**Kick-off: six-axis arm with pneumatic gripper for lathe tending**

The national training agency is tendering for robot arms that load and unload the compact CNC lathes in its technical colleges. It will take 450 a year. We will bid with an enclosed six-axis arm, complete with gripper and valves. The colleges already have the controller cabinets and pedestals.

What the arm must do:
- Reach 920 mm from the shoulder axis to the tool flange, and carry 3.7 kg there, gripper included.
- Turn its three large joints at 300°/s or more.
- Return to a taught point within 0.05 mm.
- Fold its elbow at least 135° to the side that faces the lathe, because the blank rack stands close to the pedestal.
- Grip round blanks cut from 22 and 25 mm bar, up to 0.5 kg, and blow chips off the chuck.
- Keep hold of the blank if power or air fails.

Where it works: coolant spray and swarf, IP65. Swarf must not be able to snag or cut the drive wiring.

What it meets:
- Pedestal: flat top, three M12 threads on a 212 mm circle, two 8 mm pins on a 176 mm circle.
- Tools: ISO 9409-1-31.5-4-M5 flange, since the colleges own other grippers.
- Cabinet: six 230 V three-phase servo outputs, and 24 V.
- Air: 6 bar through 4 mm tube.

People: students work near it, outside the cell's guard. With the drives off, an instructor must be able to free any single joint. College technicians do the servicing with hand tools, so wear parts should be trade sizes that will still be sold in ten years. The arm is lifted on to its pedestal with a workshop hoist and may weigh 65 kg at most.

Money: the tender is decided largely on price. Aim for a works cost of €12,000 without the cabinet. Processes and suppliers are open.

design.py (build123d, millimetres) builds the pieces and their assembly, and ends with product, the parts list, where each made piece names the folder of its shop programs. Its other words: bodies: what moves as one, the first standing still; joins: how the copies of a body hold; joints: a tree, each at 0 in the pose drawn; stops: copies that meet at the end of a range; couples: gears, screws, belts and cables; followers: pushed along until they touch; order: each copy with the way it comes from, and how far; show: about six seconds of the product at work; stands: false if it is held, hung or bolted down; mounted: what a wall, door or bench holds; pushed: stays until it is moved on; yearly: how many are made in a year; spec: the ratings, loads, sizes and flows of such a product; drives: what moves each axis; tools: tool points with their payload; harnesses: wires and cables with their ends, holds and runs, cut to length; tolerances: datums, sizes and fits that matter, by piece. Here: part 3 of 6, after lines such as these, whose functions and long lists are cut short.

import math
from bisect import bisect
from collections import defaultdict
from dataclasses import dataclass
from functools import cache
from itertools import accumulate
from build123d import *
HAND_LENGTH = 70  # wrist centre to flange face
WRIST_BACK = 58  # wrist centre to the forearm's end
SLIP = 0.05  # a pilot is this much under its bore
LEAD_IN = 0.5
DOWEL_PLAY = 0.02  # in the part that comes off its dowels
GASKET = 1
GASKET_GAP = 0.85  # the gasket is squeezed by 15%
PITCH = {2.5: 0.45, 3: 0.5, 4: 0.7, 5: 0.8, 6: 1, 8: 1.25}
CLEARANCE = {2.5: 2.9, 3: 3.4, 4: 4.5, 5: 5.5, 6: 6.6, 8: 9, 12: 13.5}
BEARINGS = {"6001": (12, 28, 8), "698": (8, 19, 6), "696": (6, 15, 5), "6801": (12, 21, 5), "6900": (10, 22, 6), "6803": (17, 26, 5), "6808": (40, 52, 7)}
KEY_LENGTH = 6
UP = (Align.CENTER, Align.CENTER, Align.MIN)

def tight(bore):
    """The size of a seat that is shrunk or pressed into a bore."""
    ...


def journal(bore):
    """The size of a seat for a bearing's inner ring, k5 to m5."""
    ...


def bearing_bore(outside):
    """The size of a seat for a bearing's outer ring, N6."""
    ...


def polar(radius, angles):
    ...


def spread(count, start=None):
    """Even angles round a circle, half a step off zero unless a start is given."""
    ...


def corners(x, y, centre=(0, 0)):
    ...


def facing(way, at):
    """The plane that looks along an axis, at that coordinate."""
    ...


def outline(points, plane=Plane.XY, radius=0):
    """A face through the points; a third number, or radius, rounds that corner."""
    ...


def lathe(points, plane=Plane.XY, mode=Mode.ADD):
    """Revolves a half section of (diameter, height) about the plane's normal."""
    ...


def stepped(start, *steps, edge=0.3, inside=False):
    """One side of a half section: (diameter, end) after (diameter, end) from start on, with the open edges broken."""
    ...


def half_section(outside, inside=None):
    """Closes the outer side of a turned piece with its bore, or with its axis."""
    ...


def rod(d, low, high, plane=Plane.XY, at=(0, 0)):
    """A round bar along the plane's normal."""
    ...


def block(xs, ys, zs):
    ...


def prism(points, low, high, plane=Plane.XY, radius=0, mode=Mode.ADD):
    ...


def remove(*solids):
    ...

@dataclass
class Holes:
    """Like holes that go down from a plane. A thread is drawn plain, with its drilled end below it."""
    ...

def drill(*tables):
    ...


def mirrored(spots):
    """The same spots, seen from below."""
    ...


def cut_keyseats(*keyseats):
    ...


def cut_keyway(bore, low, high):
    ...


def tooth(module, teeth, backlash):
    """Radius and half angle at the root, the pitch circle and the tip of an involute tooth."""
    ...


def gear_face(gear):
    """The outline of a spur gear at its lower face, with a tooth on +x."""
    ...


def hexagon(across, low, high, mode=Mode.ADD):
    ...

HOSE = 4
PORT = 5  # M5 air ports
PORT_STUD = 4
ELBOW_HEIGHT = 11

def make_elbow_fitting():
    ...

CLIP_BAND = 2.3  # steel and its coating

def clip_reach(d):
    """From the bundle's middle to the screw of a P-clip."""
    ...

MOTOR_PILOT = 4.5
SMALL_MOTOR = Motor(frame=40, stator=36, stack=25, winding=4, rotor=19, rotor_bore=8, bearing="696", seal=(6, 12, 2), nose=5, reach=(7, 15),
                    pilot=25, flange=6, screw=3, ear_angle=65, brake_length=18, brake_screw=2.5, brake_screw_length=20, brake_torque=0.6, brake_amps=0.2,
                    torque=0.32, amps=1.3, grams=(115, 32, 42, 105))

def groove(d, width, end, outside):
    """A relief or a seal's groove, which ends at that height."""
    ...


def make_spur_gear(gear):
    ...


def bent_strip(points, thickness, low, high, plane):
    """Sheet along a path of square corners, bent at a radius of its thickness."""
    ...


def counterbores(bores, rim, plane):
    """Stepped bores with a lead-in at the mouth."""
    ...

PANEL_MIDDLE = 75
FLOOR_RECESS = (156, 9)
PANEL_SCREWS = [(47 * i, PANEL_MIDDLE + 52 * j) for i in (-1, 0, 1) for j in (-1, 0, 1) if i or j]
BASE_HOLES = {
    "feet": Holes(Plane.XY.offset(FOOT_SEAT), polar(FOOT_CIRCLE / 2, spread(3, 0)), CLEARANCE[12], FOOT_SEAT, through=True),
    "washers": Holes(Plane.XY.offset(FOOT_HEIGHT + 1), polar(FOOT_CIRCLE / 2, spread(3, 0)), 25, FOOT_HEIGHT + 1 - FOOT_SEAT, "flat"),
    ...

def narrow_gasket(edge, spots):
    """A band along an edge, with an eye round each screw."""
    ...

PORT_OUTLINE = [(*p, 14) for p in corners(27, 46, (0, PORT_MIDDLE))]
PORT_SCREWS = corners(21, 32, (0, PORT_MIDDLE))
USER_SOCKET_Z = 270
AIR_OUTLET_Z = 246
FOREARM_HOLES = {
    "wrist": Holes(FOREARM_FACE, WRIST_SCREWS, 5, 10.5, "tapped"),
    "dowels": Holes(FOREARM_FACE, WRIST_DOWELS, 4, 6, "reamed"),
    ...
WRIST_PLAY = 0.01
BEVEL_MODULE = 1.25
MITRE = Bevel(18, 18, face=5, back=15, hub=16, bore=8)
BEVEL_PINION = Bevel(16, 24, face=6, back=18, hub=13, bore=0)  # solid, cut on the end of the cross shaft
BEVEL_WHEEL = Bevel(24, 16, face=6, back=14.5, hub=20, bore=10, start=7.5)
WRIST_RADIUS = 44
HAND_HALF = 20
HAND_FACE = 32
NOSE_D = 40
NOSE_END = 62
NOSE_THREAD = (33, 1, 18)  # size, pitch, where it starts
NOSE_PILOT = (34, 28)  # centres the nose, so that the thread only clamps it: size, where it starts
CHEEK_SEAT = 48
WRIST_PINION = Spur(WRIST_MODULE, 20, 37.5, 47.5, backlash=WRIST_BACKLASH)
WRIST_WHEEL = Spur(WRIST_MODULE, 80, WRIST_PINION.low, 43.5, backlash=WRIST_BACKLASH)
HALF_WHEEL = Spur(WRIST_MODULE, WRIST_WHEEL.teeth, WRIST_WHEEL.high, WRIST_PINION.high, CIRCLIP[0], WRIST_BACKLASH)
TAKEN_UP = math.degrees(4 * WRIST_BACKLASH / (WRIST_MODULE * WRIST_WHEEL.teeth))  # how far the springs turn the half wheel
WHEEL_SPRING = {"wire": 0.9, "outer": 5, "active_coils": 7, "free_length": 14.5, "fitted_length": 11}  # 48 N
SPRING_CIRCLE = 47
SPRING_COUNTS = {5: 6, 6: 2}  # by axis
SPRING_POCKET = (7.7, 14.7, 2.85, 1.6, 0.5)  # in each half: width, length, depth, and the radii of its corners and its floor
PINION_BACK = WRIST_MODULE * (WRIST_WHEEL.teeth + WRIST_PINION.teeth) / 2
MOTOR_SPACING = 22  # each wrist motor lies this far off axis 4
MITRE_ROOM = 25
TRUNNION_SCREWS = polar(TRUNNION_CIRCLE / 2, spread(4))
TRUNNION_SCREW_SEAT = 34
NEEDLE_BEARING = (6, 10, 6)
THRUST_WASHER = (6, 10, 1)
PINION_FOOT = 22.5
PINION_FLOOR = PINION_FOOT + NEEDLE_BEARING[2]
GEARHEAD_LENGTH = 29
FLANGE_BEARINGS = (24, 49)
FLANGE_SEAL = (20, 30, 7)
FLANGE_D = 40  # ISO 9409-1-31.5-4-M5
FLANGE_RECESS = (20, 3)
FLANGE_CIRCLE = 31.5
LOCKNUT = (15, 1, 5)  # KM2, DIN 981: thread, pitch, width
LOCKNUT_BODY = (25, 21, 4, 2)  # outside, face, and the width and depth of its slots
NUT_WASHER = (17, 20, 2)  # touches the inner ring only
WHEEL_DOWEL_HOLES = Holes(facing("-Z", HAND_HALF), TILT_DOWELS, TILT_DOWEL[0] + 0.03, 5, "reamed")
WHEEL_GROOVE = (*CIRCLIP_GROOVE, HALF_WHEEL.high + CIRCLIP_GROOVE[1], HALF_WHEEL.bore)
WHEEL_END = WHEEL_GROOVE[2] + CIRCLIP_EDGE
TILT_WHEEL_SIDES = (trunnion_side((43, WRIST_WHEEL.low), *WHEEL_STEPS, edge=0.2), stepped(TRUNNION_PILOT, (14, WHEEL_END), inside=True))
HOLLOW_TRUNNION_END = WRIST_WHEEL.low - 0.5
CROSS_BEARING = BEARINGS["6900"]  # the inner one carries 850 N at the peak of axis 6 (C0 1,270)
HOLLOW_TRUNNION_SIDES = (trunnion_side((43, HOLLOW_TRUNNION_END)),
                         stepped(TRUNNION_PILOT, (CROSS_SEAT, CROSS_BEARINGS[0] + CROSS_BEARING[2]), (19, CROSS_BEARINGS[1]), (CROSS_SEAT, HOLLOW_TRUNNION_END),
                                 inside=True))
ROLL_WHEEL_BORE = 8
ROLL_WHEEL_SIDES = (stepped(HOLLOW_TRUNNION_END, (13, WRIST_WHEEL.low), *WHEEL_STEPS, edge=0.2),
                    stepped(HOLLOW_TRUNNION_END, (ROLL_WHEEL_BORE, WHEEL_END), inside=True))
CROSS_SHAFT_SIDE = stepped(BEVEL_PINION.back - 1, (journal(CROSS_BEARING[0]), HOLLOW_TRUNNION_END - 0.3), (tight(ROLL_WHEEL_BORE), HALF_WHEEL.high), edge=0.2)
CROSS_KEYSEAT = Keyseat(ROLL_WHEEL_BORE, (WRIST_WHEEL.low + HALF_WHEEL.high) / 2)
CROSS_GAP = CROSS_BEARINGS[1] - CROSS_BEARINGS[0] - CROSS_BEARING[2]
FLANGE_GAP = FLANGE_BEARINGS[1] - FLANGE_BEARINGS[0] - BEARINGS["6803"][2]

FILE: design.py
NOSE_LAND = 23  # between the outer rings; it centres the spacer until the shaft is in
SPACERS = {"Cross spacer": (stepped(0, (BEVEL_PINION.hub, CROSS_GAP), edge=0.2), stepped(0, (CROSS_BEARING[0] + 0.1, CROSS_GAP), edge=0.2, inside=True)),
           "Flange spacer": (stepped(0, (NUT_WASHER[1], 1), (NOSE_LAND - 0.6, FLANGE_GAP - 1), (NUT_WASHER[1], FLANGE_GAP), edge=0.2),
                             stepped(0, (NUT_WASHER[0] + 0.1, FLANGE_GAP), edge=0.2, inside=True))}
PINION_SEATS = (NEEDLE_BEARING[0] - 0.005, tight(MITRE.bore), journal(BEARINGS["6801"][0]))
PINION_SHAFT_SIDE = stepped(PINION_FOOT + 0.4, (PINION_SEATS[0], PINION_FLOOR + THRUST_WASHER[2] + SLIP), (PINION_SEATS[1], WRIST_PINION.low),
                            (WRIST_PINION.tip, WRIST_PINION.high), (13.6, CHEEK_SEAT), (PINION_SEATS[2], CHEEK_SEAT + BEARINGS["6801"][2]), edge=0.2)
PINION_KEYSEAT = MITRE.keyseat(MOTOR_SPACING)
NOSE_RELIEF = (31.4, 2)
NOSE_SEAT = bearing_bore(BEARINGS["6803"][1])
NOSE_SIDES = (stepped(NOSE_THREAD[2], (NOSE_THREAD[0], NOSE_PILOT[1]), (NOSE_PILOT[0] - 0.02, HAND_FACE), (NOSE_D, NOSE_END), edge=0.6),
              stepped(NOSE_THREAD[2], (NOSE_SEAT + 1, FLANGE_BEARINGS[0] - 1), (NOSE_SEAT, FLANGE_BEARINGS[0] + 5), (NOSE_LAND, FLANGE_BEARINGS[1]),
                      (NOSE_SEAT, NOSE_END - FLANGE_SEAL[2]), (FLANGE_SEAL[1], NOSE_END), inside=True))
NOSE_HOLES = [Holes(facing(way, 0).offset(NOSE_D / 2), [(0, WRIST_RADIUS + 4)], 4, 2.5) for way in ("+X", "-X")]  # for a pin spanner
FLANGE_RELIEF = (13.4, 2, FLANGE_BEARINGS[0] - 0.9)  # diameter, width, end; the journal reaches on into the washer
FLANGE_JOURNAL = journal(BEARINGS["6803"][0])
FLANGE_SHAFT_SIDE = stepped(BEVEL_WHEEL.back - KEY_LENGTH - 1, (tight(BEVEL_WHEEL.bore), BEVEL_WHEEL.shoulder), (LOCKNUT[0], FLANGE_RELIEF[2]),
                            (FLANGE_JOURNAL, FLANGE_BEARINGS[1] + 5), (FLANGE_SEAL[0], NOSE_END + 0.5), (FLANGE_D - 0.02, HAND_LENGTH), edge=LEAD_IN)
FLANGE_HOLES = [Holes(Plane.XY.offset(HAND_LENGTH), polar(FLANGE_CIRCLE / 2, spread(4)), 5, HAND_LENGTH - NOSE_END - 0.5, "tapped", through=True),
                Holes(Plane.XY.offset(HAND_LENGTH), [(FLANGE_CIRCLE / 2, 0)], 5, HAND_LENGTH - NOSE_END - 0.5, "reamed", through=True)]


def trunnion_holes(top):
    return [Holes(Plane.XY.offset(top), TRUNNION_SCREWS, 6, top - TRUNNION_SCREW_SEAT, "flat"),
            Holes(Plane.XY.offset(TRUNNION_SCREW_SEAT), TRUNNION_SCREWS, CLEARANCE[3], TRUNNION_SCREW_SEAT - HAND_HALF, through=True)]


def cut_teeth(gear):
    gaps = Face(Wire.make_circle(gear.tip / 2 + 1, Plane.XY.offset(gear.low))) - gear_face(gear)
    extrude(gaps, gear.high - gear.low, dir=(0, 0, 1), mode=Mode.SUBTRACT)


def access_holes(gear):
    """The trunnion's screws pass through these. Until the wheel is in mesh, a pin in one of them keeps its halves wound up by two teeth."""
    return Holes(Plane.XY.offset(gear.high), TRUNNION_SCREWS, 6, gear.high - gear.low, through=True)


def spring_pockets(count, way=1, turn=0):
    """Each spring lies half in the wheel (way 1) and half in the half wheel (-1), and bears on one end of each pocket."""
    width, length, _, radius, _ = SPRING_POCKET
    pocket = outline(corners(width / 2, length / 2, (SPRING_CIRCLE / 2, way * (WHEEL_SPRING["fitted_length"] - length) / 2)), radius=radius)
    return Sketch([Pos(0, 0, WRIST_WHEEL.high) * Rot(0, 0, angle) * pocket for angle in spread(count, turn)])


def half_wheel_pockets():
    return spring_pockets(SPRING_COUNTS[5], -1, TAKEN_UP)


def cut_spring_pockets(sketch, way):
    with BuildPart(mode=Mode.PRIVATE) as pockets:
        extrude(sketch, SPRING_POCKET[2], dir=(0, 0, way))
        fillet(pockets.edges().group_by(Axis.Z)[-(way > 0)], SPRING_POCKET[4])
    remove(pockets.part)


@cache
def make_wheel_spring():
    outer, length = WHEEL_SPRING["outer"], WHEEL_SPRING["fitted_length"]
    with BuildPart() as spring:
        add(rod(outer, 0, length))
        remove(rod(outer - 2 * WHEEL_SPRING["wire"], 0, length))
    return spring.part


@cache
def make_tilt_wheel():
    with BuildPart() as wheel:
        lathe(half_section(*TILT_WHEEL_SIDES))
        groove(*WHEEL_GROOVE)
        cut_teeth(WRIST_WHEEL)
        cut_spring_pockets(spring_pockets(SPRING_COUNTS[5]), -1)
        drill(*trunnion_holes(WRIST_WHEEL.high), WHEEL_DOWEL_HOLES)
    return wheel.part


@cache
def make_half_wheel():
    with BuildPart() as wheel:
        add(make_spur_gear(HALF_WHEEL))
        cut_spring_pockets(half_wheel_pockets(), 1)
        drill(access_holes(HALF_WHEEL))
    return wheel.part


@cache
def make_hollow_trunnion():
    with BuildPart() as trunnion:
        lathe(half_section(*HOLLOW_TRUNNION_SIDES))
        drill(*trunnion_holes(HOLLOW_TRUNNION_END))
    return trunnion.part


@cache
def make_roll_wheel():
    with BuildPart() as wheel:
        lathe(half_section(*ROLL_WHEEL_SIDES))
        groove(*WHEEL_GROOVE)
        cut_teeth(WRIST_WHEEL)
        cut_keyway(ROLL_WHEEL_BORE, HOLLOW_TRUNNION_END, WHEEL_END)
        cut_spring_pockets(spring_pockets(SPRING_COUNTS[6]), -1)
        drill(access_holes(WRIST_WHEEL))
    return wheel.part


@cache
def make_spacer(name):
    with BuildPart() as spacer:
        lathe(half_section(*SPACERS[name]))
    return spacer.part


@cache
def make_pinion_shaft():
    with BuildPart() as shaft:
        lathe(half_section(PINION_SHAFT_SIDE))
        cut_teeth(WRIST_PINION)
        cut_keyseats(PINION_KEYSEAT)
    return shaft.part


@cache
def make_wrist_nose():
    with BuildPart() as nose:
        lathe(half_section(*NOSE_SIDES))
        groove(*NOSE_RELIEF, NOSE_PILOT[1], NOSE_PILOT[0])
        drill(*NOSE_HOLES)
    return nose.part


@cache
def make_flange_shaft():
    with BuildPart() as shaft:
        lathe(half_section(FLANGE_SHAFT_SIDE))
        groove(*FLANGE_RELIEF, LOCKNUT[0])
        cut_keyseats(BEVEL_WHEEL.keyseat())
        remove(rod(FLANGE_RECESS[0], HAND_LENGTH - FLANGE_RECESS[1], HAND_LENGTH))
        drill(*FLANGE_HOLES)
    return shaft.part


@cache
def make_locknut():
    (d, _, width), (outside, face, slot, depth) = LOCKNUT, LOCKNUT_BODY
    with BuildPart() as nut:
        lathe(half_section([*stepped(-width, (outside, 0))[:2], (outside, -1.2), (face, 0)], stepped(-width, (d, 0), inside=True)))
        with PolarLocations(outside / 2, 4):
            Box(2 * depth, slot, 4 * width, mode=Mode.SUBTRACT)
    return nut.part


@cache
def make_bevel_gear(gear):
    teeth, small, root = gear.teeth / math.cos(gear.angle), 1 - gear.face / gear.cone, -1.25 * BEVEL_MODULE
    flank = [(r * math.cos(a) - BEVEL_MODULE * teeth / 2, r * math.sin(a)) for r, a in tooth(BEVEL_MODULE, teeth, WRIST_PLAY / 2)]
    profile = [(root - 0.5, flank[0][1]), *flank]
    profile += [(h, -w) for h, w in profile[::-1]]
    ends = [Wire.make_polygon([(gear.point(h, scale)[0], w * scale, gear.point(h, scale)[1]) for h, w in profile]) for scale in (small, 1)]
    (r0, z0), (r1, z1) = (gear.point(root, scale) for scale in (small - 0.01, 1.01))
    with BuildPart() as bevel:
        lathe([(gear.bore, z0), (2 * r0, z0), (2 * r1, z1), (gear.hub, z1 + 0.8), (gear.hub, gear.back), (gear.bore, gear.back)])
        with PolarLocations(0, gear.teeth, gear.start):
            add(Solid.make_loft(ends, ruled=True))
        if gear.bore:
            cut_keyway(gear.bore, z0, gear.back)
    return bevel.part


@cache
def make_bevel_pinion():
    with BuildPart() as pinion:
        add(make_bevel_gear(BEVEL_PINION))
        lathe(half_section(CROSS_SHAFT_SIDE))
        cut_keyseats(CROSS_KEYSEAT)
    return pinion.part


@cache
def make_gearhead():
    m = SMALL_MOTOR
    with BuildPart() as housing:
        prism(m.plate, -GEARHEAD_LENGTH, 0)
        lathe(half_section(stepped(-1, (MITRE_ROOM - SLIP, 2))))
        remove(rod(m.pilot, -GEARHEAD_LENGTH, MOTOR_PILOT + 1 - GEARHEAD_LENGTH), rod(12.5, -GEARHEAD_LENGTH, 3))
        drill(Holes(Plane.XY, m.ears, CLEARANCE[m.screw], GEARHEAD_LENGTH, through=True))
    return housing.part


@cache
def make_gearhead_output():
    """It lies as its mitre gear does, with the apex at the origin."""
    with BuildPart() as shaft:
        lathe(half_section(stepped(MITRE.back - KEY_LENGTH - 1, (tight(MITRE.bore), MITRE.shoulder), (12, WRIST_BACK - PINION_BACK + 12))))
        cut_keyseats(MITRE.keyseat())
    return shaft.part


@cache
def make_gearhead_input():
    low, high = (z - GEARHEAD_LENGTH for z in SMALL_MOTOR.reach)
    with BuildPart() as sun:
        lathe(half_section(stepped(low, (12, -12.5))))
        remove(rod(SMALL_MOTOR.nose, low, high + 0.5))
    return sun.part


# ---------------------------------------------------------------- plates, sockets and boards of the base
PLATE = 5
FLOOR_PLATE = facing("-Z", FLOOR_RECESS[1] - GASKET_GAP)
PANEL_OUTLINE = [(*p, 6) for p in corners(53, 59, (0, PANEL_MIDDLE))]
MAIN_SOCKET_AT = (0, 52)
MAIN_CUT_OUT = (52, 35)  # heavy-duty housing, size 6B
MAIN_SCREWS = corners(35, 16)
MAIN_DEPTH = 14
MAIN_HEIGHT = 26
HOOD_HEIGHT = 34
GLAND_END = 46
USER_AT, AIR_AT, SELECTOR_AT, BUTTON_AT = (-4, 106), (-30, 109), (26, 101), (5, 84)
# If the hose bursts in the arm, its 5 litres a second pass down the cable tubes and out of a relief valve at about 0.1 bar: 200 N on the shoulder cover.
RELIEF_AT = (-26, 85)
RELIEF_VALVE = (16, 12, 10, 14)  # thread, bore, length behind and before its collar
PANEL_HOLES = [(USER_AT, 16.2), (AIR_AT, 12.2), (SELECTOR_AT, 10.2), (BUTTON_AT, 12.2), (RELIEF_AT, 16.2)]
BOARD = (86, 42, 1.6)
BOARD_HOLE = 3.2
BOARD_SCREWS = corners(36, 16)
BOARD_PLACES = (22, -22)
BOARD_STANDOFF = 7
FLOOR_POSTS = Holes(Plane.XY.offset(PLATE), [(x, y + middle) for middle in BOARD_PLACES for x, y in BOARD_SCREWS], 3, PLATE, "tapped", through=True)
MAIN_HOLES = Holes(Plane((*MAIN_SOCKET_AT, PLATE)), MAIN_SCREWS, 4, PLATE, "tapped", through=True)
PLATE_HOLES = {name: Holes(Plane.XY.offset(PLATE), spots, CLEARANCE[4], PLATE, through=True)
               for name, spots in (("floor", BASE_HOLES["floor"].spots), ("panel", PANEL_SCREWS), ("port", PORT_SCREWS))}
SOCKET_LENGTH = 13  # of an M12 socket, behind its collar
SOCKET_FRONT = 14
PLUG_LENGTH = 36
BULKHEAD = (16, 10)  # behind and before its collar


@cache
def make_floor_plate():
    with BuildPart() as plate:
        with BuildSketch():
            Circle(FLOOR_RECESS[0] / 2 - 1)
        extrude(amount=PLATE)
        drill(PLATE_HOLES["floor"], FLOOR_POSTS)
    return plate.part


@cache
def make_floor_gasket():
    return narrow_gasket(Face(Wire.make_circle(FLOOR_RECESS[0] / 2 - 1)), BASE_HOLES["floor"].spots)


@cache
def make_connector_plate():
    with BuildPart() as plate:
        with BuildSketch():
            add(outline(PANEL_OUTLINE))
            with Locations(MAIN_SOCKET_AT):
                RectangleRounded(*MAIN_CUT_OUT, 2, mode=Mode.SUBTRACT)
            for spot, d in PANEL_HOLES:
                with Locations(spot):
                    Circle(d / 2, mode=Mode.SUBTRACT)
        extrude(amount=PLATE)
        drill(PLATE_HOLES["panel"], MAIN_HOLES)
    return plate.part


@cache
def make_connector_gasket():
    return narrow_gasket(outline(PANEL_OUTLINE), BASE_HOLES["panel"].spots)


@cache
def make_port_plate():
    with BuildPart() as plate:
        with BuildSketch():
            add(outline(PORT_OUTLINE))
            for z, (_, d) in zip((USER_SOCKET_Z, AIR_OUTLET_Z), PANEL_HOLES):
                with Locations((0, z)):
                    Circle(d / 2, mode=Mode.SUBTRACT)
        extrude(amount=PLATE)
        drill(PLATE_HOLES["port"])
    return plate.part


@cache
def make_port_gasket():
    return narrow_gasket(outline(PORT_OUTLINE), PORT_SCREWS)


@cache
def make_main_socket():
    with BuildPart() as socket:
        prism(corners(40, 21.5), 0, 5, radius=4)
        prism(corners(29, 20), 5, MAIN_HEIGHT, radius=4)
        prism(corners(24, 16), -MAIN_DEPTH, 0, radius=2)
        prism(corners(24, 16), MAIN_HEIGHT - 12, MAIN_HEIGHT, radius=2, mode=Mode.SUBTRACT)
        remove(*(rod(CLEARANCE[4], 0, 5, at=spot) for spot in MAIN_SCREWS))
    return socket.part


@cache
def make_main_hood():
    with BuildPart() as hood:
        extrude(outline(corners(30, 21), radius=6), HOOD_HEIGHT, dir=(0, 0, 1), taper=4)
        chamfer(hood.edges().group_by(Axis.Z)[-1], 2)
        prism(corners(24, 16), -12, 0, radius=2)
        lathe(half_section(stepped(24, (22, 38), (18, GLAND_END), edge=1)), Plane((0, 0, HOOD_HEIGHT / 2), z_dir=(1, 0, 0)))  # the gland
    return hood.part


@cache
def make_panel_nut(d, across):
    with BuildPart() as nut:
        hexagon(across, -3, 0)
        remove(rod(d, -3, 0))
    return nut.part


@cache
def make_user_socket():
    with BuildPart() as socket:
        lathe(half_section(stepped(-SOCKET_LENGTH, (10, -9), (16, 0), (14, SOCKET_FRONT))))
        hexagon(19, 0, 4)
        remove(rod(12, SOCKET_FRONT - 8, SOCKET_FRONT))
    return socket.part


@cache
def make_user_plug():
    with BuildPart() as plug:
        lathe([(0, -7), (12, -7), (12, 0), (15, 0), (15, 11), (13, 11), (13, 24), (8, PLUG_LENGTH), (0, PLUG_LENGTH)])
    return plug.part


ANGLED_PLUG = (19, 26)  # height of its cable, length of its tail


@cache
def make_angled_plug():
    with BuildPart() as plug:
        lathe(half_section(stepped(-7, (12, 0), (15, 10), (13, ANGLED_PLUG[0] + 7))))
        lathe([(0, 0), (12, 0), (12, 14), (8, ANGLED_PLUG[1]), (0, ANGLED_PLUG[1])], Plane((0, 0, ANGLED_PLUG[0]), z_dir=(1, 0, 0)))
    return plug.part


@cache
def make_bulkhead_fitting():
    with BuildPart() as fitting:
        lathe(half_section(stepped(-BULKHEAD[0], (9, -12), (12, 0), (9, BULKHEAD[1]))))
        hexagon(15, 0, 5)
        remove(rod(HOSE, -BULKHEAD[0], BULKHEAD[1]))
    return fitting.part


@cache
def make_relief_valve():
    d, bore, behind, before = RELIEF_VALVE
    with BuildPart() as valve:
        lathe(half_section(stepped(-behind, (d, 0), (d + 2, before), edge=LEAD_IN)))
        hexagon(19, 0, 5)
        remove(rod(bore, -behind, before - 2), *(rod(6, -d, d, facing(way, 0), (0, 8.5)) for way in ("+X", "+Y")))
    return valve.part


SELECTOR_DEPTH = 15
SELECTOR_PINS = {"C": (0, 0), **{str(k + 1): spot for k, spot in enumerate(polar(10, spread(6)))}}
BUTTON_DEPTH = 18


@cache
def make_selector():
    with BuildPart() as switch:
        lathe(half_section(stepped(-SELECTOR_DEPTH, (26, 0), (10, 8), (6, 18))))
    return switch.part


@cache
def make_selector_knob():
    with BuildPart() as knob:
        lathe([(6, 0), (18, 0), (18, 2), (14, 3), (13, 13), (0, 13), (0, 9), (6, 9)])
        add(block((-1.5, 1.5), (0, 9), (9.5, 14)))
    return knob.part


@cache
def make_release_button():
    with BuildPart() as button:
        lathe(half_section(stepped(-BUTTON_DEPTH, (10, -12), (12, 0), (14, 1.5), (9, 2.5))))
    return button.part


@cache
def make_board():
    with BuildPart() as board:
        with BuildSketch():
            Rectangle(*BOARD[:2])
            with Locations(*BOARD_SCREWS):
                Circle(BOARD_HOLE / 2, mode=Mode.SUBTRACT)
        extrude(amount=BOARD[2])
    return board.part


# ---------------------------------------------------------------- valve group: x across, y along the forearm, z off its pads
VALVE_SHEET = 3
VALVE_HALF = 35
VALVE_DECK = (216, 354)
VALVE_SHELF = (54, 392)  # its height and its end
TAB_SIDES = (-90, -55)  # an arm carries the hose clamp beside the tool's sweep, on a tab that is bent up
TAB_ROOT, TAB_BEND, TAB_LENGTH, TAB_ANGLE, TAB_CORNER = 358, 364, 22, 20, 3
TAB = Pos(sum(TAB_SIDES) / 2, TAB_BEND, VALVE_SHEET / 2) * Rot(TAB_ANGLE, 0, 0)
VALVE_ARM = [(-VALVE_HALF, 312), (-VALVE_HALF, 344), (TAB_SIDES[1], 344, 4), (TAB_SIDES[1], TAB_ROOT), (TAB_SIDES[0], TAB_ROOT), (TAB_SIDES[0], 338, 10)]
TIE_SLOT = ((-83.5, 349), (3, 6))  # middle and size
CLAMP_PLACE = TAB * Pos(0, 11.5, VALVE_SHEET / 2) * Rot(0, 0, -12)
HOSE_CLAMP = (30, 12, 19)
CLAMP_SPAN = 20
HOSE_BUNDLE = 11
REGULATOR_AT = (14, 239)
REGULATOR = (42, 42, 30)
REGULATOR_SCREWS = [(-15, -15), (15, 15)]
REGULATOR_BONNET = (14, 48)  # its diameter and its top
KNOB = (20, 16)
KNOB_SPINDLE = (6, 8)  # the knob is pressed on it
TIE_MOUNT = (8, 22, 1.5)  # its foot
TIE_BRIDGE = (14, 8, 5)  # its place from the screw, its length and its height
SUNK_HEAD = 3  # counterbore for an M3 screw in a bought block
MANIFOLD_AT = (0, 301)
MANIFOLD = (68, 58, 16)
MANIFOLD_SCREWS = [(-29, 23), (29, -5)]
VALVE = (11.5, 40, 38)  # width, length and top of each valve
VALVE_PITCH = 12
VALVE_COIL = 24
VALVE_PLACES = [VALVE_PITCH * (1.5 - k) for k in range(4)]
VALVE_OUTLET = 17
WIRING_BLOCK = (48, 12, 32)  # behind the valves, with their socket
PRESSURE_SWITCH_AT = (10, 376)
PRESSURE_SWITCH = (32, 30, 24)
PRESSURE_SWITCH_SCREWS = [(-12, -10), (12, 10)]
SHELF_SCREWS = [(PRESSURE_SWITCH_AT[0] + x, PRESSURE_SWITCH_AT[1] + y) for x, y in PRESSURE_SWITCH_SCREWS]
CLAMP_SCREWS = [(side * CLAMP_SPAN / 2, 0) for side in (-1, 1)]
DECK_SCREWS = [(x + u, y + v) for (x, y), spots in ((REGULATOR_AT, REGULATOR_SCREWS), (MANIFOLD_AT, MANIFOLD_SCREWS)) for u, v in spots]
JUNCTION = ((-22, VALVE_HALF), (359, 390), 23)
GLAND = (8, 6)  # across its flats, and its length
JUNCTION_GLANDS = {"user": facing("-X", JUNCTION[0][0]).location * Pos(-367, -8), "sensors": facing("-X", JUNCTION[0][0]).location * Pos(-381, -8),
                   "switch": facing("+Y", JUNCTION[1][1]).location * Pos(-22, -10), "valves": facing("+X", VALVE_HALF).location * Pos(367, -10)}
VALVE_BRACKET_PATH = [(VALVE_DECK[0], VALVE_SHEET / 2), (VALVE_DECK[1], VALVE_SHEET / 2),
                      (VALVE_DECK[1], VALVE_SHELF[0] - VALVE_SHEET / 2), (VALVE_SHELF[1], VALVE_SHELF[0] - VALVE_SHEET / 2)]
VALVE_BRACKET_HOLES = [
    Holes(Plane.XY.offset(VALVE_SHEET), FOREARM_HOLES["valves"].spots, CLEARANCE[5], VALVE_SHEET, through=True),
    Holes(Plane.XY.offset(VALVE_SHELF[0]), SHELF_SCREWS, CLEARANCE[3], VALVE_SHEET, through=True),
    Holes(Plane.XY.offset(VALVE_SHEET), DECK_SCREWS, 3, VALVE_SHEET, "tapped", through=True),
    Holes(Plane(CLAMP_PLACE), CLAMP_SCREWS, 3, VALVE_SHEET, "tapped", through=True)]


@cache
def valve_arm():
    with BuildSketch(mode=Mode.PRIVATE) as arm:
        add(outline(VALVE_ARM))
        with Locations(TIE_SLOT[0]):
            Rectangle(*TIE_SLOT[1], mode=Mode.SUBTRACT)
    return arm.sketch


@cache
def make_valve_bracket():
    _, *tip = (TAB * Pos(0, TAB_LENGTH)).position
    with BuildPart() as bracket:
        bent_strip([(TAB_ROOT, VALVE_SHEET / 2), (TAB_BEND, VALVE_SHEET / 2), tuple(tip)], VALVE_SHEET, *TAB_SIDES, facing("+X", 0))
        fillet(bracket.edges().filter_by(Axis(TAB)).group_by(Axis.Y)[-1], TAB_CORNER)
        extrude(valve_arm(), VALVE_SHEET, dir=(0, 0, 1))
        bent_strip(VALVE_BRACKET_PATH, VALVE_SHEET, -VALVE_HALF, VALVE_HALF, facing("+X", 0))
        drill(*VALVE_BRACKET_HOLES)
    return bracket.part


def port(plane, *spots):
    return Holes(plane, list(spots), PORT, PORT_STUD + 1.3, "tapped")


def sunk_screws(height, spots):
    top = Plane.XY.offset(height)
    return Holes(top, spots, 6, SUNK_HEAD, "flat"), Holes(top, spots, CLEARANCE[3], height, through=True)


def gland(seat):
    across, length = GLAND
    prism(polar(across / math.sqrt(3), spread(6, 0)), 0, length / 2, Plane(seat))
    lathe([(0, 0), (across - 1, 0), (across - 1, length, 1), (0, length)], Plane(seat))


REGULATOR_PORTS = port(facing("-X", -REGULATOR[0] / 2), (10, 12), (-10, 12))  # in, out
REGULATOR_SPARE = Holes(Plane.XY.offset(REGULATOR[2]), [(16, -14)], 3, 7, "tapped")  # a free mounting thread
MANIFOLD_PORTS = [port(Plane.XY.offset(VALVE[2]), *((x, VALVE_OUTLET) for x in VALVE_PLACES)), port(facing("-X", -MANIFOLD[0] / 2), (-8, 9))]
MANIFOLD_SOCKET = (WIRING_BLOCK[0] / 2, (WIRING_BLOCK[1] - MANIFOLD[1]) / 2, 25)


@cache
def make_regulator():
    top, (neck, end) = REGULATOR[2], REGULATOR_BONNET
    with BuildPart() as regulator:
        Box(*REGULATOR, align=UP)
        chamfer(regulator.edges().filter_by(Axis.Z), 2)
        chamfer(regulator.edges().group_by(Axis.Z)[-1], 1)
        hexagon(19, top, top + 3)
        lathe(half_section(stepped(top, (neck, end), (KNOB_SPINDLE[0], end + KNOB_SPINDLE[1]))))
        drill(REGULATOR_PORTS, REGULATOR_SPARE, *sunk_screws(top, REGULATOR_SCREWS))
    return regulator.part


@cache
def make_regulator_knob():
    (d, height), low = KNOB, REGULATOR_BONNET[1] - 2
    with BuildPart() as knob:
        lathe(half_section(stepped(low, (d, low + height), (6, low + height + 6), edge=1)))
        remove(rod(REGULATOR_BONNET[0] + 0.4, low, REGULATOR_BONNET[1]), rod(KNOB_SPINDLE[0] - 0.05, low, REGULATOR_BONNET[1] + KNOB_SPINDLE[1] + 0.5))
        with Locations((0, 0, low + 4)), PolarLocations(d / 2 + 0.6, 12):  # flutes for the fingers
            Cylinder(1.5, height, align=UP, mode=Mode.SUBTRACT)
    return knob.part


@cache
def make_tie_mount():
    (width, length, foot), (middle, span, height) = TIE_MOUNT, TIE_BRIDGE
    with BuildPart() as mount:
        prism(corners(width / 2, length / 2, (0, (length - width) / 2)), 0, foot, radius=1)
        prism(corners(width / 2, span / 2, (0, middle)), foot, height, radius=1)
        prism(corners(width, span / 2 - foot, (0, middle)), foot, height - foot, mode=Mode.SUBTRACT)
        remove(rod(CLEARANCE[3], 0, foot))
    return mount.part


@cache
def make_valve_manifold():
    (width, length, top), base = VALVE, MANIFOLD[2]
    back = WIRING_BLOCK[1] - MANIFOLD[1] / 2 + 0.5
    front = back + length
    with BuildPart() as manifold:
        Box(*MANIFOLD, align=UP)
        chamfer(manifold.edges().group_by(Axis.Z)[-1].filter_by(Axis.Y), 1)
        prism(corners(WIRING_BLOCK[0] / 2, WIRING_BLOCK[1] / 2, (0, MANIFOLD_SOCKET[1])), base, WIRING_BLOCK[2])
        for x in VALVE_PLACES:
            side = facing("+X", x)
            prism([(back, base), (front, base), (front, top), (back, top, 2)], -width / 2, width / 2, side)
            coil = [(front, base - 6), (front + VALVE_COIL, base - 6), (front + VALVE_COIL, top + 10, 3), (front + 9, top + 10, 2), (front + 9, top - 2), (front, top - 2)]
            prism(coil, 0.5 - width / 2, width / 2 - 0.5, side)  # with the cap over its lamp and its suppressor
            add(rod(4, top, top + 1.5, at=(x, back + 18)))  # hand override
            remove(*(rod(3.5, top - 1.5, top, at=(x + way * 3, back + 15 + way * 9)) for way in (-1, 1)))  # over its two screws
        drill(*MANIFOLD_PORTS, Holes(Plane.XY.offset(base), MANIFOLD_SCREWS, CLEARANCE[3], base, through=True))
    return manifold.part


PRESSURE_SWITCH_PORT = port(facing("-Y", -PRESSURE_SWITCH[1] / 2), (0, 12))
PRESSURE_SWITCH_GLAND = facing("+Y", PRESSURE_SWITCH[1] / 2).location * Pos(0, 16)

@cache
def make_pressure_switch():
    top = PRESSURE_SWITCH[2]
    with BuildPart() as switch:
        Box(*PRESSURE_SWITCH, align=UP)
        fillet(switch.edges().filter_by(Axis.Z), 2)
        chamfer(switch.edges().group_by(Axis.Z)[-1], 0.6)
        prism(corners(5, 9, (-3, 2)), top - 0.5, top, radius=1, mode=Mode.SUBTRACT)  # display
        add([rod(3.5, top, top + 0.8, at=(7, y)) for y in (-8, -2, 4)])  # keys
        gland(PRESSURE_SWITCH_GLAND)
        drill(PRESSURE_SWITCH_PORT, *sunk_screws(top, PRESSURE_SWITCH_SCREWS))
    return switch.part


@cache
def make_hose_clamp():
    with BuildPart() as clamp:
        Box(*HOSE_CLAMP, align=UP)
        fillet(clamp.edges().filter_by(Axis.Z), 3)
        lathe(half_section(stepped(-HOSE_CLAMP[1] / 2, (HOSE_BUNDLE, HOSE_CLAMP[1] / 2), edge=1.5, inside=True)),
              facing("-Y", 0).shift_origin((0, 0, HOSE_CLAMP[2] / 2)), Mode.SUBTRACT)
        drill(Holes(Plane.XY.offset(HOSE_CLAMP[2]), CLAMP_SCREWS, CLEARANCE[3], HOSE_CLAMP[2], through=True))
    return clamp.part


JUNCTION_HOLES = Holes(Plane.XY, SHELF_SCREWS, 3, 7.5, "flat")


@cache
def make_junction_box():
    (x0, x1), (y0, y1), height = JUNCTION
    plan = lambda inside: corners((x1 - x0) / 2 - inside, (y1 - y0) / 2 - inside, ((x0 + x1) / 2, (y0 + y1) / 2))
    with BuildPart() as box:
        prism(plan(0), 5.5 - height, 0, radius=3)
        prism(plan(0.5), 5 - height, 5.5 - height, radius=2.5)  # the seam of its lid
        prism(plan(0), -height, 5 - height, radius=3)
        chamfer(box.edges().group_by(Axis.Z)[0], 2)
        for seat in JUNCTION_GLANDS.values():
            gland(seat)
        drill(JUNCTION_HOLES)
    return box.part


# ---------------------------------------------------------------- tool: the origin is the middle of the flange's face
ADAPTER = (80, 11)
NECK = (40, 33)  # diameter and end; the hoses and the sensor line wind on it as axis 6 turns
NECK_DOWELS = [(0, -14), (0, 14)]
NECK_TIE = (70, 24.5, 5)  # where the sensor line is tied to the adapter: angle, radius, and the span of the two holes
LINE_GROOVE = ([(15, -3.5, 3.2), (40, -3.5), (40, 3.5), (15, 3.5, 3.2)], 13, 42)  # takes that line under the hoses, through neck and head: plan, start, end
NECK_CLIP_ANGLE = -70  # where the hoses are fast on the tool
NECK_CLIP = Rot(0, 0, NECK_CLIP_ANGLE) * facing("-Z", NECK[1]).location * Pos((NECK[0] + HOSE_BUNDLE) / 2 + CLIP_BAND + 0.2, 0)
HEAD = ((-20, 33), (-44, 21), (NECK[1], 74))  # the block that shares out the air
HEAD_PLAN = [(HEAD[0][i], HEAD[1][j], 1.5) for i, j in ((0, 0), (1, 0), (1, 1), (0, 1))]
HEAD_EDGE = 0.5
HEAD_STEP = ([(3, -60), (3, -21, 5.5), (-9, -21, 12), (-36, 6), (-36, -60)], 12)  # the hoses dive here, out of the way of their next turn: plan and depth
HEAD_TOP, HEAD_BOTTOM = facing("-Z", HEAD[2][0]), facing("+Z", HEAD[2][1])
HEAD_FRONT, HEAD_BACK, HEAD_SIDE = facing("-Y", HEAD[1][0]), facing("+Y", HEAD[1][1]), facing("+X", HEAD[0][1])
FLANGE_SCREW = (5, 50, 43.5)  # through head and adapter: size, length, seat
CARRIER_Y = (-28, -18)
CARRIER_OUTLINE = [(21, HEAD[2][1]), (21, 132, 4), (-34, 132, 6), (-40, 156, 4), (-66, 156, 4), (-76, 124, 6), (-76, 88, 6), (-64, 74, 6),
                   (-64, NECK[1], 6), (-33, NECK[1], 4), (-33, HEAD[2][1], 3.5)]
CARRIER_FRONT = facing("-Y", CARRIER_Y[0])
CARRIER_MIDDLE = sum(CARRIER_Y) / 2
CARRIER_SCREW = (5, 30, 21)  # size, length, and the depth of its counterbore
CARRIER_SCREWS = [(x, CARRIER_MIDDLE) for x in (-9, 10)]
CARRIER_DOWELS = [(x, CARRIER_MIDDLE) for x in (-16, 17)]
TOOL_DOWEL = (4, 10)  # two at each joint between adapter, head, carrier plate and gripper
AIR_WAY = 4.2
WAY_FRONT = -35  # the drillings for closing and opening run along the head's front, then back between the flange screws, and down
WAY_LEVELS = (50, 62)  # close, open
WAY_OUTLETS = (5, -9)
NIPPLE_PLACES = (13, -13)
NOZZLE_AT = (27, CARRIER_MIDDLE)
HEAD_INLETS = {"close": (WAY_FRONT, WAY_LEVELS[0]), "open": (WAY_FRONT, WAY_LEVELS[1]), "blow 1": (CARRIER_MIDDLE, WAY_LEVELS[0]),
               "blow 2": (CARRIER_MIDDLE, WAY_LEVELS[1]), "sense": (0, WAY_LEVELS[0])}
HEAD_TIES = [Pos(-5, 39) * Rot(0, 0, -90), Pos(-5, 60) * Rot(0, 0, 52)]  # on the back, for the splitter's line and for the hoses
COUPLING_AT = (14, 47)
COUPLING = (14, 26, 22)
COUPLING_SCREWS = [(0, -8.5), (0, 8.5)]
COUPLING_GLANDS = [Pos(0, 0, COUPLING[2]), facing("+X", COUPLING[0] / 2).location * Pos(-7, 12)]
SPLITTER_AT = (-43, 52)
SPLITTER = (42, 38, 22)
SPLITTER_SCREWS = [(0, -12), (0, 12)]
GRIPPER = Pos(-53, 0, 68)
NOZZLE_SIDES = (stepped(-5, (PORT, 0), (6, 42), (10, 48)), [(2, -5), (2, 48)])

GRIPPER_BODY = (64, 36, 66)
GRIPPER_MOUNTS = [(-18, 27), (18, 27)]
GRIPPER_DOWELS = [(-18, 44), (18, 44)]
CYLINDER = (28, 22)  # bore, depth
PISTON_ROD = 8
PISTON_STROKE = 7
WEDGE_ANGLE = 35
JAW_STROKE = PISTON_STROKE * math.tan(math.radians(WEDGE_ANGLE))
CHANNEL = (12, 32)  # its width, and where it starts
RIB_SPAN = 17.5
GROOVE_SPAN = 18
RIB = 2
RIB_PLACES = (52, 56.5, 61)
SLIDE_PLAY = 0.05  # jaws and wedge run in molybdenum grease
WEDGE_TOP = CHANNEL[1] + 0.5
WEDGE_THICK = 9.5
WEDGE_ARM = (1.5, 22, 6)  # where each arm starts, its length and its thickness
JAW_LENGTH = 27
JAW_INNER = 0.5 + JAW_STROKE
JAW_Z = (WEDGE_TOP + 9, GRIPPER_BODY[2] + 1.5)
FINGER_SCREWS = [(JAW_INNER + x, 0) for x in (4.5, 23)]
FINGER_DOWELS = [(JAW_INNER + x, 0) for x in (9, 18.5)]
FINGER_DOWEL = (3, 6)
FINGER_FOOT = 7
FINGER_LENGTH = 68
LID = (44, 5)
LID_SCREWS = corners(17.5, 13.5)
SWITCH_SPOTS = [(-18, 5), (18, 5)]
SWITCH = (4, 27)
SWITCH_DEPTHS = (12, 19)  # open, closed
SWITCH_SETTING = 2  # each can be set this much deeper
SWITCH_SCREW = (3, 12, 9)  # size, length, height
PISTON_SLOT = (1.5, 2)  # for a screwdriver
PISTON_SEAL = (24, 2, 24.8, 2.65, 9.8)  # O-ring's bore and cord; its groove's diameter, width and end
ROD_SEAL = (6, 1, 6.4, 1.3, 24.3)
PISTON_STUD = (4, 6.5)
PISTON_RELIEF = (3, 1.3)
PISTON_SIDE = stepped(-GASKET_GAP, (10, 5), (CYLINDER[0] - 0.1, 12), (12, CYLINDER[1] - PISTON_STROKE), (PISTON_ROD - 0.06, WEDGE_TOP),
                      (PISTON_STUD[0], WEDGE_TOP + PISTON_STUD[1]))
GRIPPER_PORT_Z = (4, 20.5)
GRIPPER_END = facing("-X", -GRIPPER_BODY[0] / 2)

ADAPTER_HOLES = {
    "flange": Holes(Plane.XY.offset(NECK[1]), FLANGE_HOLES[0].spots, CLEARANCE[5], NECK[1], through=True),
    "head dowel": Holes(Plane.XY.offset(NECK[1]), NECK_DOWELS, TOOL_DOWEL[0], TOOL_DOWEL[1] / 2, "reamed"),
    "tie": Holes(Plane.XY.offset(ADAPTER[1]), [polar(NECK_TIE[1] + side * NECK_TIE[2] / 2, NECK_TIE[:1])[0] for side in (-1, 1)], 3, ADAPTER[1], through=True),
    "dowel": Holes(facing("-Z", 0), mirrored(FLANGE_HOLES[1].spots), 5, 7, "reamed"),
}
ADAPTER_SIDE = stepped(0.5 - FLANGE_RECESS[1], (FLANGE_RECESS[0] - 0.03, 0), ADAPTER, NECK, edge=0.8)


def spots_on(plane, place, spots):
    """Spots of a place, in the coordinates of the face that it lies on."""
    return [tuple(plane.to_local_coords((place * Pos(*spot)).position))[:2] for spot in spots]


HEAD_HOLES = {
    "flange heads": Holes(HEAD_BOTTOM, FLANGE_HOLES[0].spots, 9.5, HEAD[2][1] - FLANGE_SCREW[2], "flat"),
    "carrier dowels": Holes(HEAD_BOTTOM, CARRIER_DOWELS, TOOL_DOWEL[0], TOOL_DOWEL[1] / 2, "reamed"),
    **{f"down way {k + 1}": Holes(HEAD_BOTTOM, [spot], AIR_WAY, HEAD[2][1] - z)
       for k, (spot, z) in enumerate(zip([*((0, y) for y in WAY_OUTLETS), NOZZLE_AT], [*WAY_LEVELS, WAY_LEVELS[0]]))},
    "outlets": port(HEAD_BOTTOM, *((0, y) for y in WAY_OUTLETS)),
    "nozzle": Holes(HEAD_BOTTOM, [NOZZLE_AT], PORT, 6.5, "tapped"),
    "flange screws": Holes(HEAD_TOP, FLANGE_HOLES[0].spots, CLEARANCE[5], FLANGE_SCREW[2] - NECK[1], through=True),
    "neck dowels": Holes(HEAD_TOP, NECK_DOWELS, TOOL_DOWEL[0] + DOWEL_PLAY, TOOL_DOWEL[1] / 2 + 0.5, "reamed"),
    "carrier heads": Holes(HEAD_TOP, mirrored(CARRIER_SCREWS), 9.5, CARRIER_SCREW[2], "flat"),
    "carrier screws": Holes(HEAD_TOP, mirrored(CARRIER_SCREWS), CLEARANCE[5], HEAD[2][1] - NECK[1], through=True),
    "clip": Holes(HEAD_TOP, spots_on(HEAD_TOP, NECK_CLIP, [(clip_reach(HOSE_BUNDLE), 0)]), 5, 9.7, "tapped"),
    **{f"front way {k + 1}": Holes(HEAD_SIDE, [(WAY_FRONT, z)], AIR_WAY, HEAD[0][1] - min(x, 0)) for k, (x, z) in enumerate(zip(NIPPLE_PLACES, WAY_LEVELS))},
    "sense way": Holes(HEAD_SIDE, [HEAD_INLETS["sense"]], AIR_WAY, HEAD[0][1]),
    **{f"cross way {k + 1}": Holes(HEAD_FRONT, [(0, z)], AIR_WAY, y - HEAD[1][0]) for k, (y, z) in enumerate(zip(WAY_OUTLETS, WAY_LEVELS))},
    "inlets": Holes(HEAD_SIDE, list(HEAD_INLETS.values()), PORT, 8, "tapped"),
    "plugs": port(HEAD_FRONT, *((0, z) for z in WAY_LEVELS)),
    "nipples": Holes(HEAD_FRONT, list(zip(NIPPLE_PLACES, WAY_LEVELS)), PORT, 11, "tapped"),
    "coupling": Holes(HEAD_SIDE, [(COUPLING_AT[0] + y, COUPLING_AT[1] + z) for y, z in COUPLING_SCREWS], 3, 7, "tapped"),
    "ties": Holes(HEAD_BACK, [tuple(tie.position)[:2] for tie in HEAD_TIES], 3, 6, "tapped"),
}
CARRIER_HOLES = {
    "head": Holes(facing("-Z", HEAD[2][1]), mirrored(CARRIER_SCREWS), CARRIER_SCREW[0], 11.5, "tapped"),
    "head dowels": Holes(facing("-Z", HEAD[2][1]), mirrored(CARRIER_DOWELS), TOOL_DOWEL[0] + DOWEL_PLAY, TOOL_DOWEL[1] / 2 + 0.5, "reamed"),
    "gripper": Holes(CARRIER_FRONT, [(GRIPPER.position.X + x, GRIPPER.position.Z + z) for x, z in GRIPPER_MOUNTS], 4, 10, "tapped", through=True),
    "gripper dowels": Holes(CARRIER_FRONT, [(GRIPPER.position.X + x, GRIPPER.position.Z + z) for x, z in GRIPPER_DOWELS], TOOL_DOWEL[0], 10, "reamed", through=True),
    "splitter": Holes(CARRIER_FRONT, [(SPLITTER_AT[0] + x, SPLITTER_AT[1] + z) for x, z in SPLITTER_SCREWS], 3, 10, "tapped", through=True),
}
GRIPPER_HOLES = {
    "lid": Holes(facing("-Z", 0), LID_SCREWS, 3, 7.5, "tapped"),
    **{f"switch {k + 1}": Holes(facing("-Z", 0), [spot], SWITCH[0] + 0.1, depth + SWITCH_SETTING, "flat")
       for k, (spot, depth) in enumerate(zip(SWITCH_SPOTS, SWITCH_DEPTHS))},
    **{f"switch screw {k + 1}": Holes(facing(way, 0).offset(GRIPPER_BODY[0] / 2), [(-math.copysign(y, x), SWITCH_SCREW[2])], SWITCH_SCREW[0], SWITCH_SCREW[1] + 0.7,
                                      "tapped", through=True) for k, (way, (x, y)) in enumerate(zip(("-X", "+X"), SWITCH_SPOTS))},
    "rod": Holes(facing("-Z", CYLINDER[1]), [(0, 0)], PISTON_ROD, CHANNEL[1] - CYLINDER[1], "reamed", through=True, sink=PISTON_ROD + 2 * LEAD_IN),
    "mounts": Holes(facing("+Y", GRIPPER_BODY[1] / 2), GRIPPER_MOUNTS, CLEARANCE[4], GRIPPER_BODY[1], through=True),
    "dowels": Holes(facing("-Y", -GRIPPER_BODY[1] / 2), GRIPPER_DOWELS, TOOL_DOWEL[0] + DOWEL_PLAY, TOOL_DOWEL[1] / 2 + 0.5, "reamed"),
    "ports": port(GRIPPER_END, *((-2, z) for z in GRIPPER_PORT_Z)),
    "ways": Holes(GRIPPER_END, [(-2, z) for z in GRIPPER_PORT_Z], 2, (GRIPPER_BODY[0] - CYLINDER[0]) / 2 + 0.5),
}


@cache
def make_tool_adapter():
    with BuildPart() as adapter:
        lathe(half_section(ADAPTER_SIDE))
        prism(*LINE_GROOVE, mode=Mode.SUBTRACT)
        drill(*ADAPTER_HOLES.values())
    return adapter.part


@cache
def make_tool_head():
    with BuildPart() as head:
        prism(HEAD_PLAN, *HEAD[2])
        chamfer(head.faces().filter_by(Axis.Z).edges(), HEAD_EDGE)
        prism(HEAD_STEP[0], HEAD[2][0], HEAD[2][0] + HEAD_STEP[1], mode=Mode.SUBTRACT)
        prism(*LINE_GROOVE, mode=Mode.SUBTRACT)
        drill(*HEAD_HOLES.values())
    return head.part


@cache
def make_carrier_plate():
    with BuildPart() as plate:
        prism(CARRIER_OUTLINE, CARRIER_Y[0] - CARRIER_Y[1], 0, CARRIER_FRONT)
        drill(*CARRIER_HOLES.values())
    return plate.part


@cache
def make_nozzle():
    with BuildPart() as nozzle:
        lathe(half_section(*NOZZLE_SIDES))
        hexagon(8, 0, 4)
        remove(rod(2, 0, 4))
    return nozzle.part


@cache
def make_throttle():
    """A swivel elbow with a needle between its two ports; it meters the air that leaves the cylinder."""
    with BuildPart() as throttle:
        add(make_elbow_fitting())
        lathe(half_section(stepped(ELBOW_HEIGHT + 3, (7, 16), (3, 19), (6, 22))))
        hexagon(6, 16, 17.5)
    return throttle.part


@cache
def make_test_nipple():
    """It takes a gauge when the grip is set."""
    with BuildPart() as nipple:
        lathe(half_section(stepped(-PORT_STUD, (PORT, 0), (9, 12), (4, 18), (8, 22))))
        hexagon(11, 0, 5)
        hexagon(7, 12, 14)
    return nipple.part


@cache
def make_port_plug():
    with BuildPart() as plug:
        lathe(half_section(stepped(-PORT_STUD, (PORT, 0), (8, 1))))
        hexagon(7, 1, 4)
    return plug.part


@cache
def make_splitter():
    with BuildPart() as box:
        Box(*SPLITTER, align=UP)
        fillet(box.edges().filter_by(Axis.Z), 4)
        chamfer(box.edges().group_by(Axis.Z)[-1], 1.5)
        add([rod(3, SPLITTER[2], SPLITTER[2] + 0.6, at=(x, 0)) for x in (-12, 0, 12)])  # its lamps
        drill(*sunk_screws(SPLITTER[2], SPLITTER_SCREWS))
    return box.part


@cache
def make_line_coupling():
    with BuildPart() as box:
        Box(*COUPLING, align=UP)
        fillet(box.edges().filter_by(Axis.Z), 1)
        for seat in COUPLING_GLANDS:
            gland(seat)
        drill(*sunk_screws(COUPLING[2], COUPLING_SCREWS))
    return box.part


GRIPPER_EDGE = 3


@cache
def make_gripper_body():
    length, _, height = GRIPPER_BODY
    with BuildPart() as body:
        Box(*GRIPPER_BODY, align=UP)
        chamfer(body.edges().group_by(Axis.Z)[-1].filter_by(Axis.X), GRIPPER_EDGE)
        counterbores([CYLINDER], 0, Plane.XY)
        remove(block((-length, length), (-CHANNEL[0] / 2, CHANNEL[0] / 2), (CHANNEL[1], height)))
        remove(*(block((-length, length), (-GROOVE_SPAN / 2, GROOVE_SPAN / 2), (z, z + RIB)) for z in RIB_PLACES))
        drill(*GRIPPER_HOLES.values())
    return body.part


def lid_sketch(window=0):
    with BuildSketch(mode=Mode.PRIVATE) as lid:
        RectangleRounded(LID[0], GRIPPER_BODY[1], 2)
        with Locations(*LID_SCREWS):
            Circle(CLEARANCE[3] / 2, mode=Mode.SUBTRACT)
        with Locations(*SWITCH_SPOTS):
            Circle(CLEARANCE[4] / 2, mode=Mode.SUBTRACT)
        if window:
            Circle(window / 2, mode=Mode.SUBTRACT)
    return lid.sketch


@cache
def make_gripper_lid():
    with BuildPart() as lid:
        extrude(lid_sketch(), LID[1])
    return lid.part


@cache
def make_gripper_gasket():
    with BuildPart() as sheet:
        extrude(lid_sketch(CYLINDER[0]), GASKET)
    return sheet.part


@cache
def make_piston():
    with BuildPart() as piston:
        lathe(half_section(PISTON_SIDE))
        groove(*PISTON_SEAL[2:], CYLINDER[0])
        groove(*ROD_SEAL[2:], PISTON_ROD)
        groove(*PISTON_RELIEF, WEDGE_TOP + PISTON_RELIEF[1], PISTON_STUD[0])
        with Locations((0, 0, -GASKET_GAP)):
            Box(CYLINDER[0], *PISTON_SLOT, align=UP, mode=Mode.SUBTRACT)
    return piston.part


def along_arm(run, aside):
    """A point of the wedge's right arm: so far along it, and so far toward its outer flank."""
    s, c = math.sin(math.radians(WEDGE_ANGLE)), math.cos(math.radians(WEDGE_ANGLE))
    return WEDGE_ARM[0] + run * s + aside * c, WEDGE_TOP + run * c - aside * s


def flank_at(z, aside):
    """The point of that flank at a height."""
    return along_arm((z - WEDGE_TOP + aside * math.sin(math.radians(WEDGE_ANGLE))) / math.cos(math.radians(WEDGE_ANGLE)), aside)


def wedge_outline():
    half = WEDGE_ARM[2] / 2
    right = [flank_at(WEDGE_TOP, half), (*along_arm(WEDGE_ARM[1] + half, half), 2.5), (*along_arm(WEDGE_ARM[1] + half, -half), 2.5),
             (*flank_at(WEDGE_TOP + 7, -half), 2.1)]
    return [*right, *((-x, *rest) for x, *rest in right[::-1])]


def jaw_outline():
    half = WEDGE_ARM[2] / 2 + SLIDE_PLAY
    end = WEDGE_ARM[1] + half + PISTON_STROKE / math.cos(math.radians(WEDGE_ANGLE)) + 0.5
    hook = WEDGE_TOP + 7.5 + PISTON_STROKE
    return [(JAW_INNER, JAW_Z[1]), (JAW_INNER, hook), flank_at(hook, -half), (*along_arm(end, -half), 2.3), (*along_arm(end, half), 2.3),
            flank_at(JAW_Z[0] + 1, half), (flank_at(JAW_Z[0] + 1, half)[0], JAW_Z[0]), (JAW_INNER + JAW_LENGTH, JAW_Z[0]), (JAW_INNER + JAW_LENGTH, JAW_Z[1])]


WEDGE_HOLE = Holes(facing("-Z", WEDGE_TOP), [(0, 0)], PISTON_STUD[0], 7, "tapped", through=True)
JAW_HOLES = [Holes(Plane.XY.offset(JAW_Z[1]), FINGER_SCREWS, 3, 5.8, "tapped"),
             Holes(Plane.XY.offset(JAW_Z[1]), FINGER_DOWELS, FINGER_DOWEL[0] + DOWEL_PLAY, FINGER_DOWEL[1] / 2 + 0.2, "reamed")]
FINGER_HOLES = [Holes(facing("-Z", JAW_Z[1]), FINGER_SCREWS, CLEARANCE[3], FINGER_FOOT, through=True),
                Holes(facing("-Z", JAW_Z[1]), FINGER_DOWELS, FINGER_DOWEL[0], FINGER_DOWEL[1] / 2, "reamed")]
FINGER_WIDTH = 12
FINGER_OUTLINE = [(JAW_INNER + x, JAW_Z[1] + z, *r) for x, z, *r in (
    (0, 0), (JAW_LENGTH, 0), (JAW_LENGTH, FINGER_FOOT), (18, FINGER_FOOT, 2.1), (18, 36), (14, 42), (13, FINGER_LENGTH),  # a stout shank and a thin tip
    (8.4, FINGER_LENGTH), (8.4, 40), (9.5, 34), (9.5, FINGER_FOOT, 2.1), (0, FINGER_FOOT))]
VEE_ANGLE = 120  # the groove along the tip centres round blanks of 21 to 28
VEE_ROOT = Plane((JAW_INNER + 11.5, 0, JAW_Z[1] + 38), x_dir=(0, 0, 1), z_dir=(-1, 0, 0))  # where it runs out
VEE_DEPTH = 4.5


@cache
def make_wedge():
    with BuildPart() as wedge:
        prism(wedge_outline(), -WEDGE_THICK / 2, WEDGE_THICK / 2, facing("-Y", 0))
        drill(WEDGE_HOLE)
    return wedge.part


@cache
def make_jaw():
    edges = [JAW_Z[0] - 1, *(z + side for z in RIB_PLACES for side in (SLIDE_PLAY, RIB - SLIDE_PLAY)), JAW_Z[1] + 1]
    with BuildPart() as jaw:
        prism(jaw_outline(), -RIB_SPAN / 2, RIB_SPAN / 2, facing("-Y", 0))
        for side in (-1, 1):  # three guide ribs stay on each side
            remove(*(block((0, 60), (side * (CHANNEL[0] / 2 - SLIDE_PLAY), side * RIB_SPAN), pair) for pair in zip(edges[::2], edges[1::2])))
        drill(*JAW_HOLES)
    return jaw.part


@cache
def make_finger():
    half = VEE_DEPTH * math.tan(math.radians(VEE_ANGLE / 2))
    with BuildPart() as finger:
        prism(FINGER_OUTLINE, -FINGER_WIDTH / 2, FINGER_WIDTH / 2, facing("-Y", 0))
        prism([(0, 0), (-VEE_DEPTH, half), (-VEE_DEPTH, -half)], 0, FINGER_LENGTH, Plane(VEE_ROOT.origin), mode=Mode.SUBTRACT)
        lathe([(0, 0), (2 * half, VEE_DEPTH), (0, VEE_DEPTH)], VEE_ROOT, Mode.SUBTRACT)
        drill(*FINGER_HOLES)
    return finger.part


# ---------------------------------------------------------------- parts list
PIECES = {}
WHITE = "#ecebe7 paint"
CASTING, ALLOY, SHEET_ALLOY = "aluminium A356", "aluminium 6061-T6", "aluminium 5052-H32"
GEAR_STEEL, SHAFT_STEEL, STAINLESS = "case-hardening steel 16MnCr5", "alloy steel 42CrMo4", "stainless steel 303"


def made(material, finish, *names, **more):
    for name in names:
        PIECES[name] = {"folder": name.lower().replace(" ", "_"), "material": material, "finish": finish, **more}


def bought(name, sold_as, material, finish, grams, *threads):
    PIECES[name] = {"bought": sold_as, "material": material, "finish": finish, "grams": grams, **({"threads": list(threads)} if threads else {})}


def thread(male, d, start, end, pitch=None, seat=Location()):
    return {"male": male, "d": d, "pitch": pitch or PITCH[d], "from": point(seat, 0, 0, start), "to": point(seat, 0, 0, end)}


def threads_of(*tables):
    return [thread(False, holes.d, 0, -holes.depth, holes.pitch, seat) for holes in tables for seat in holes.seats()]
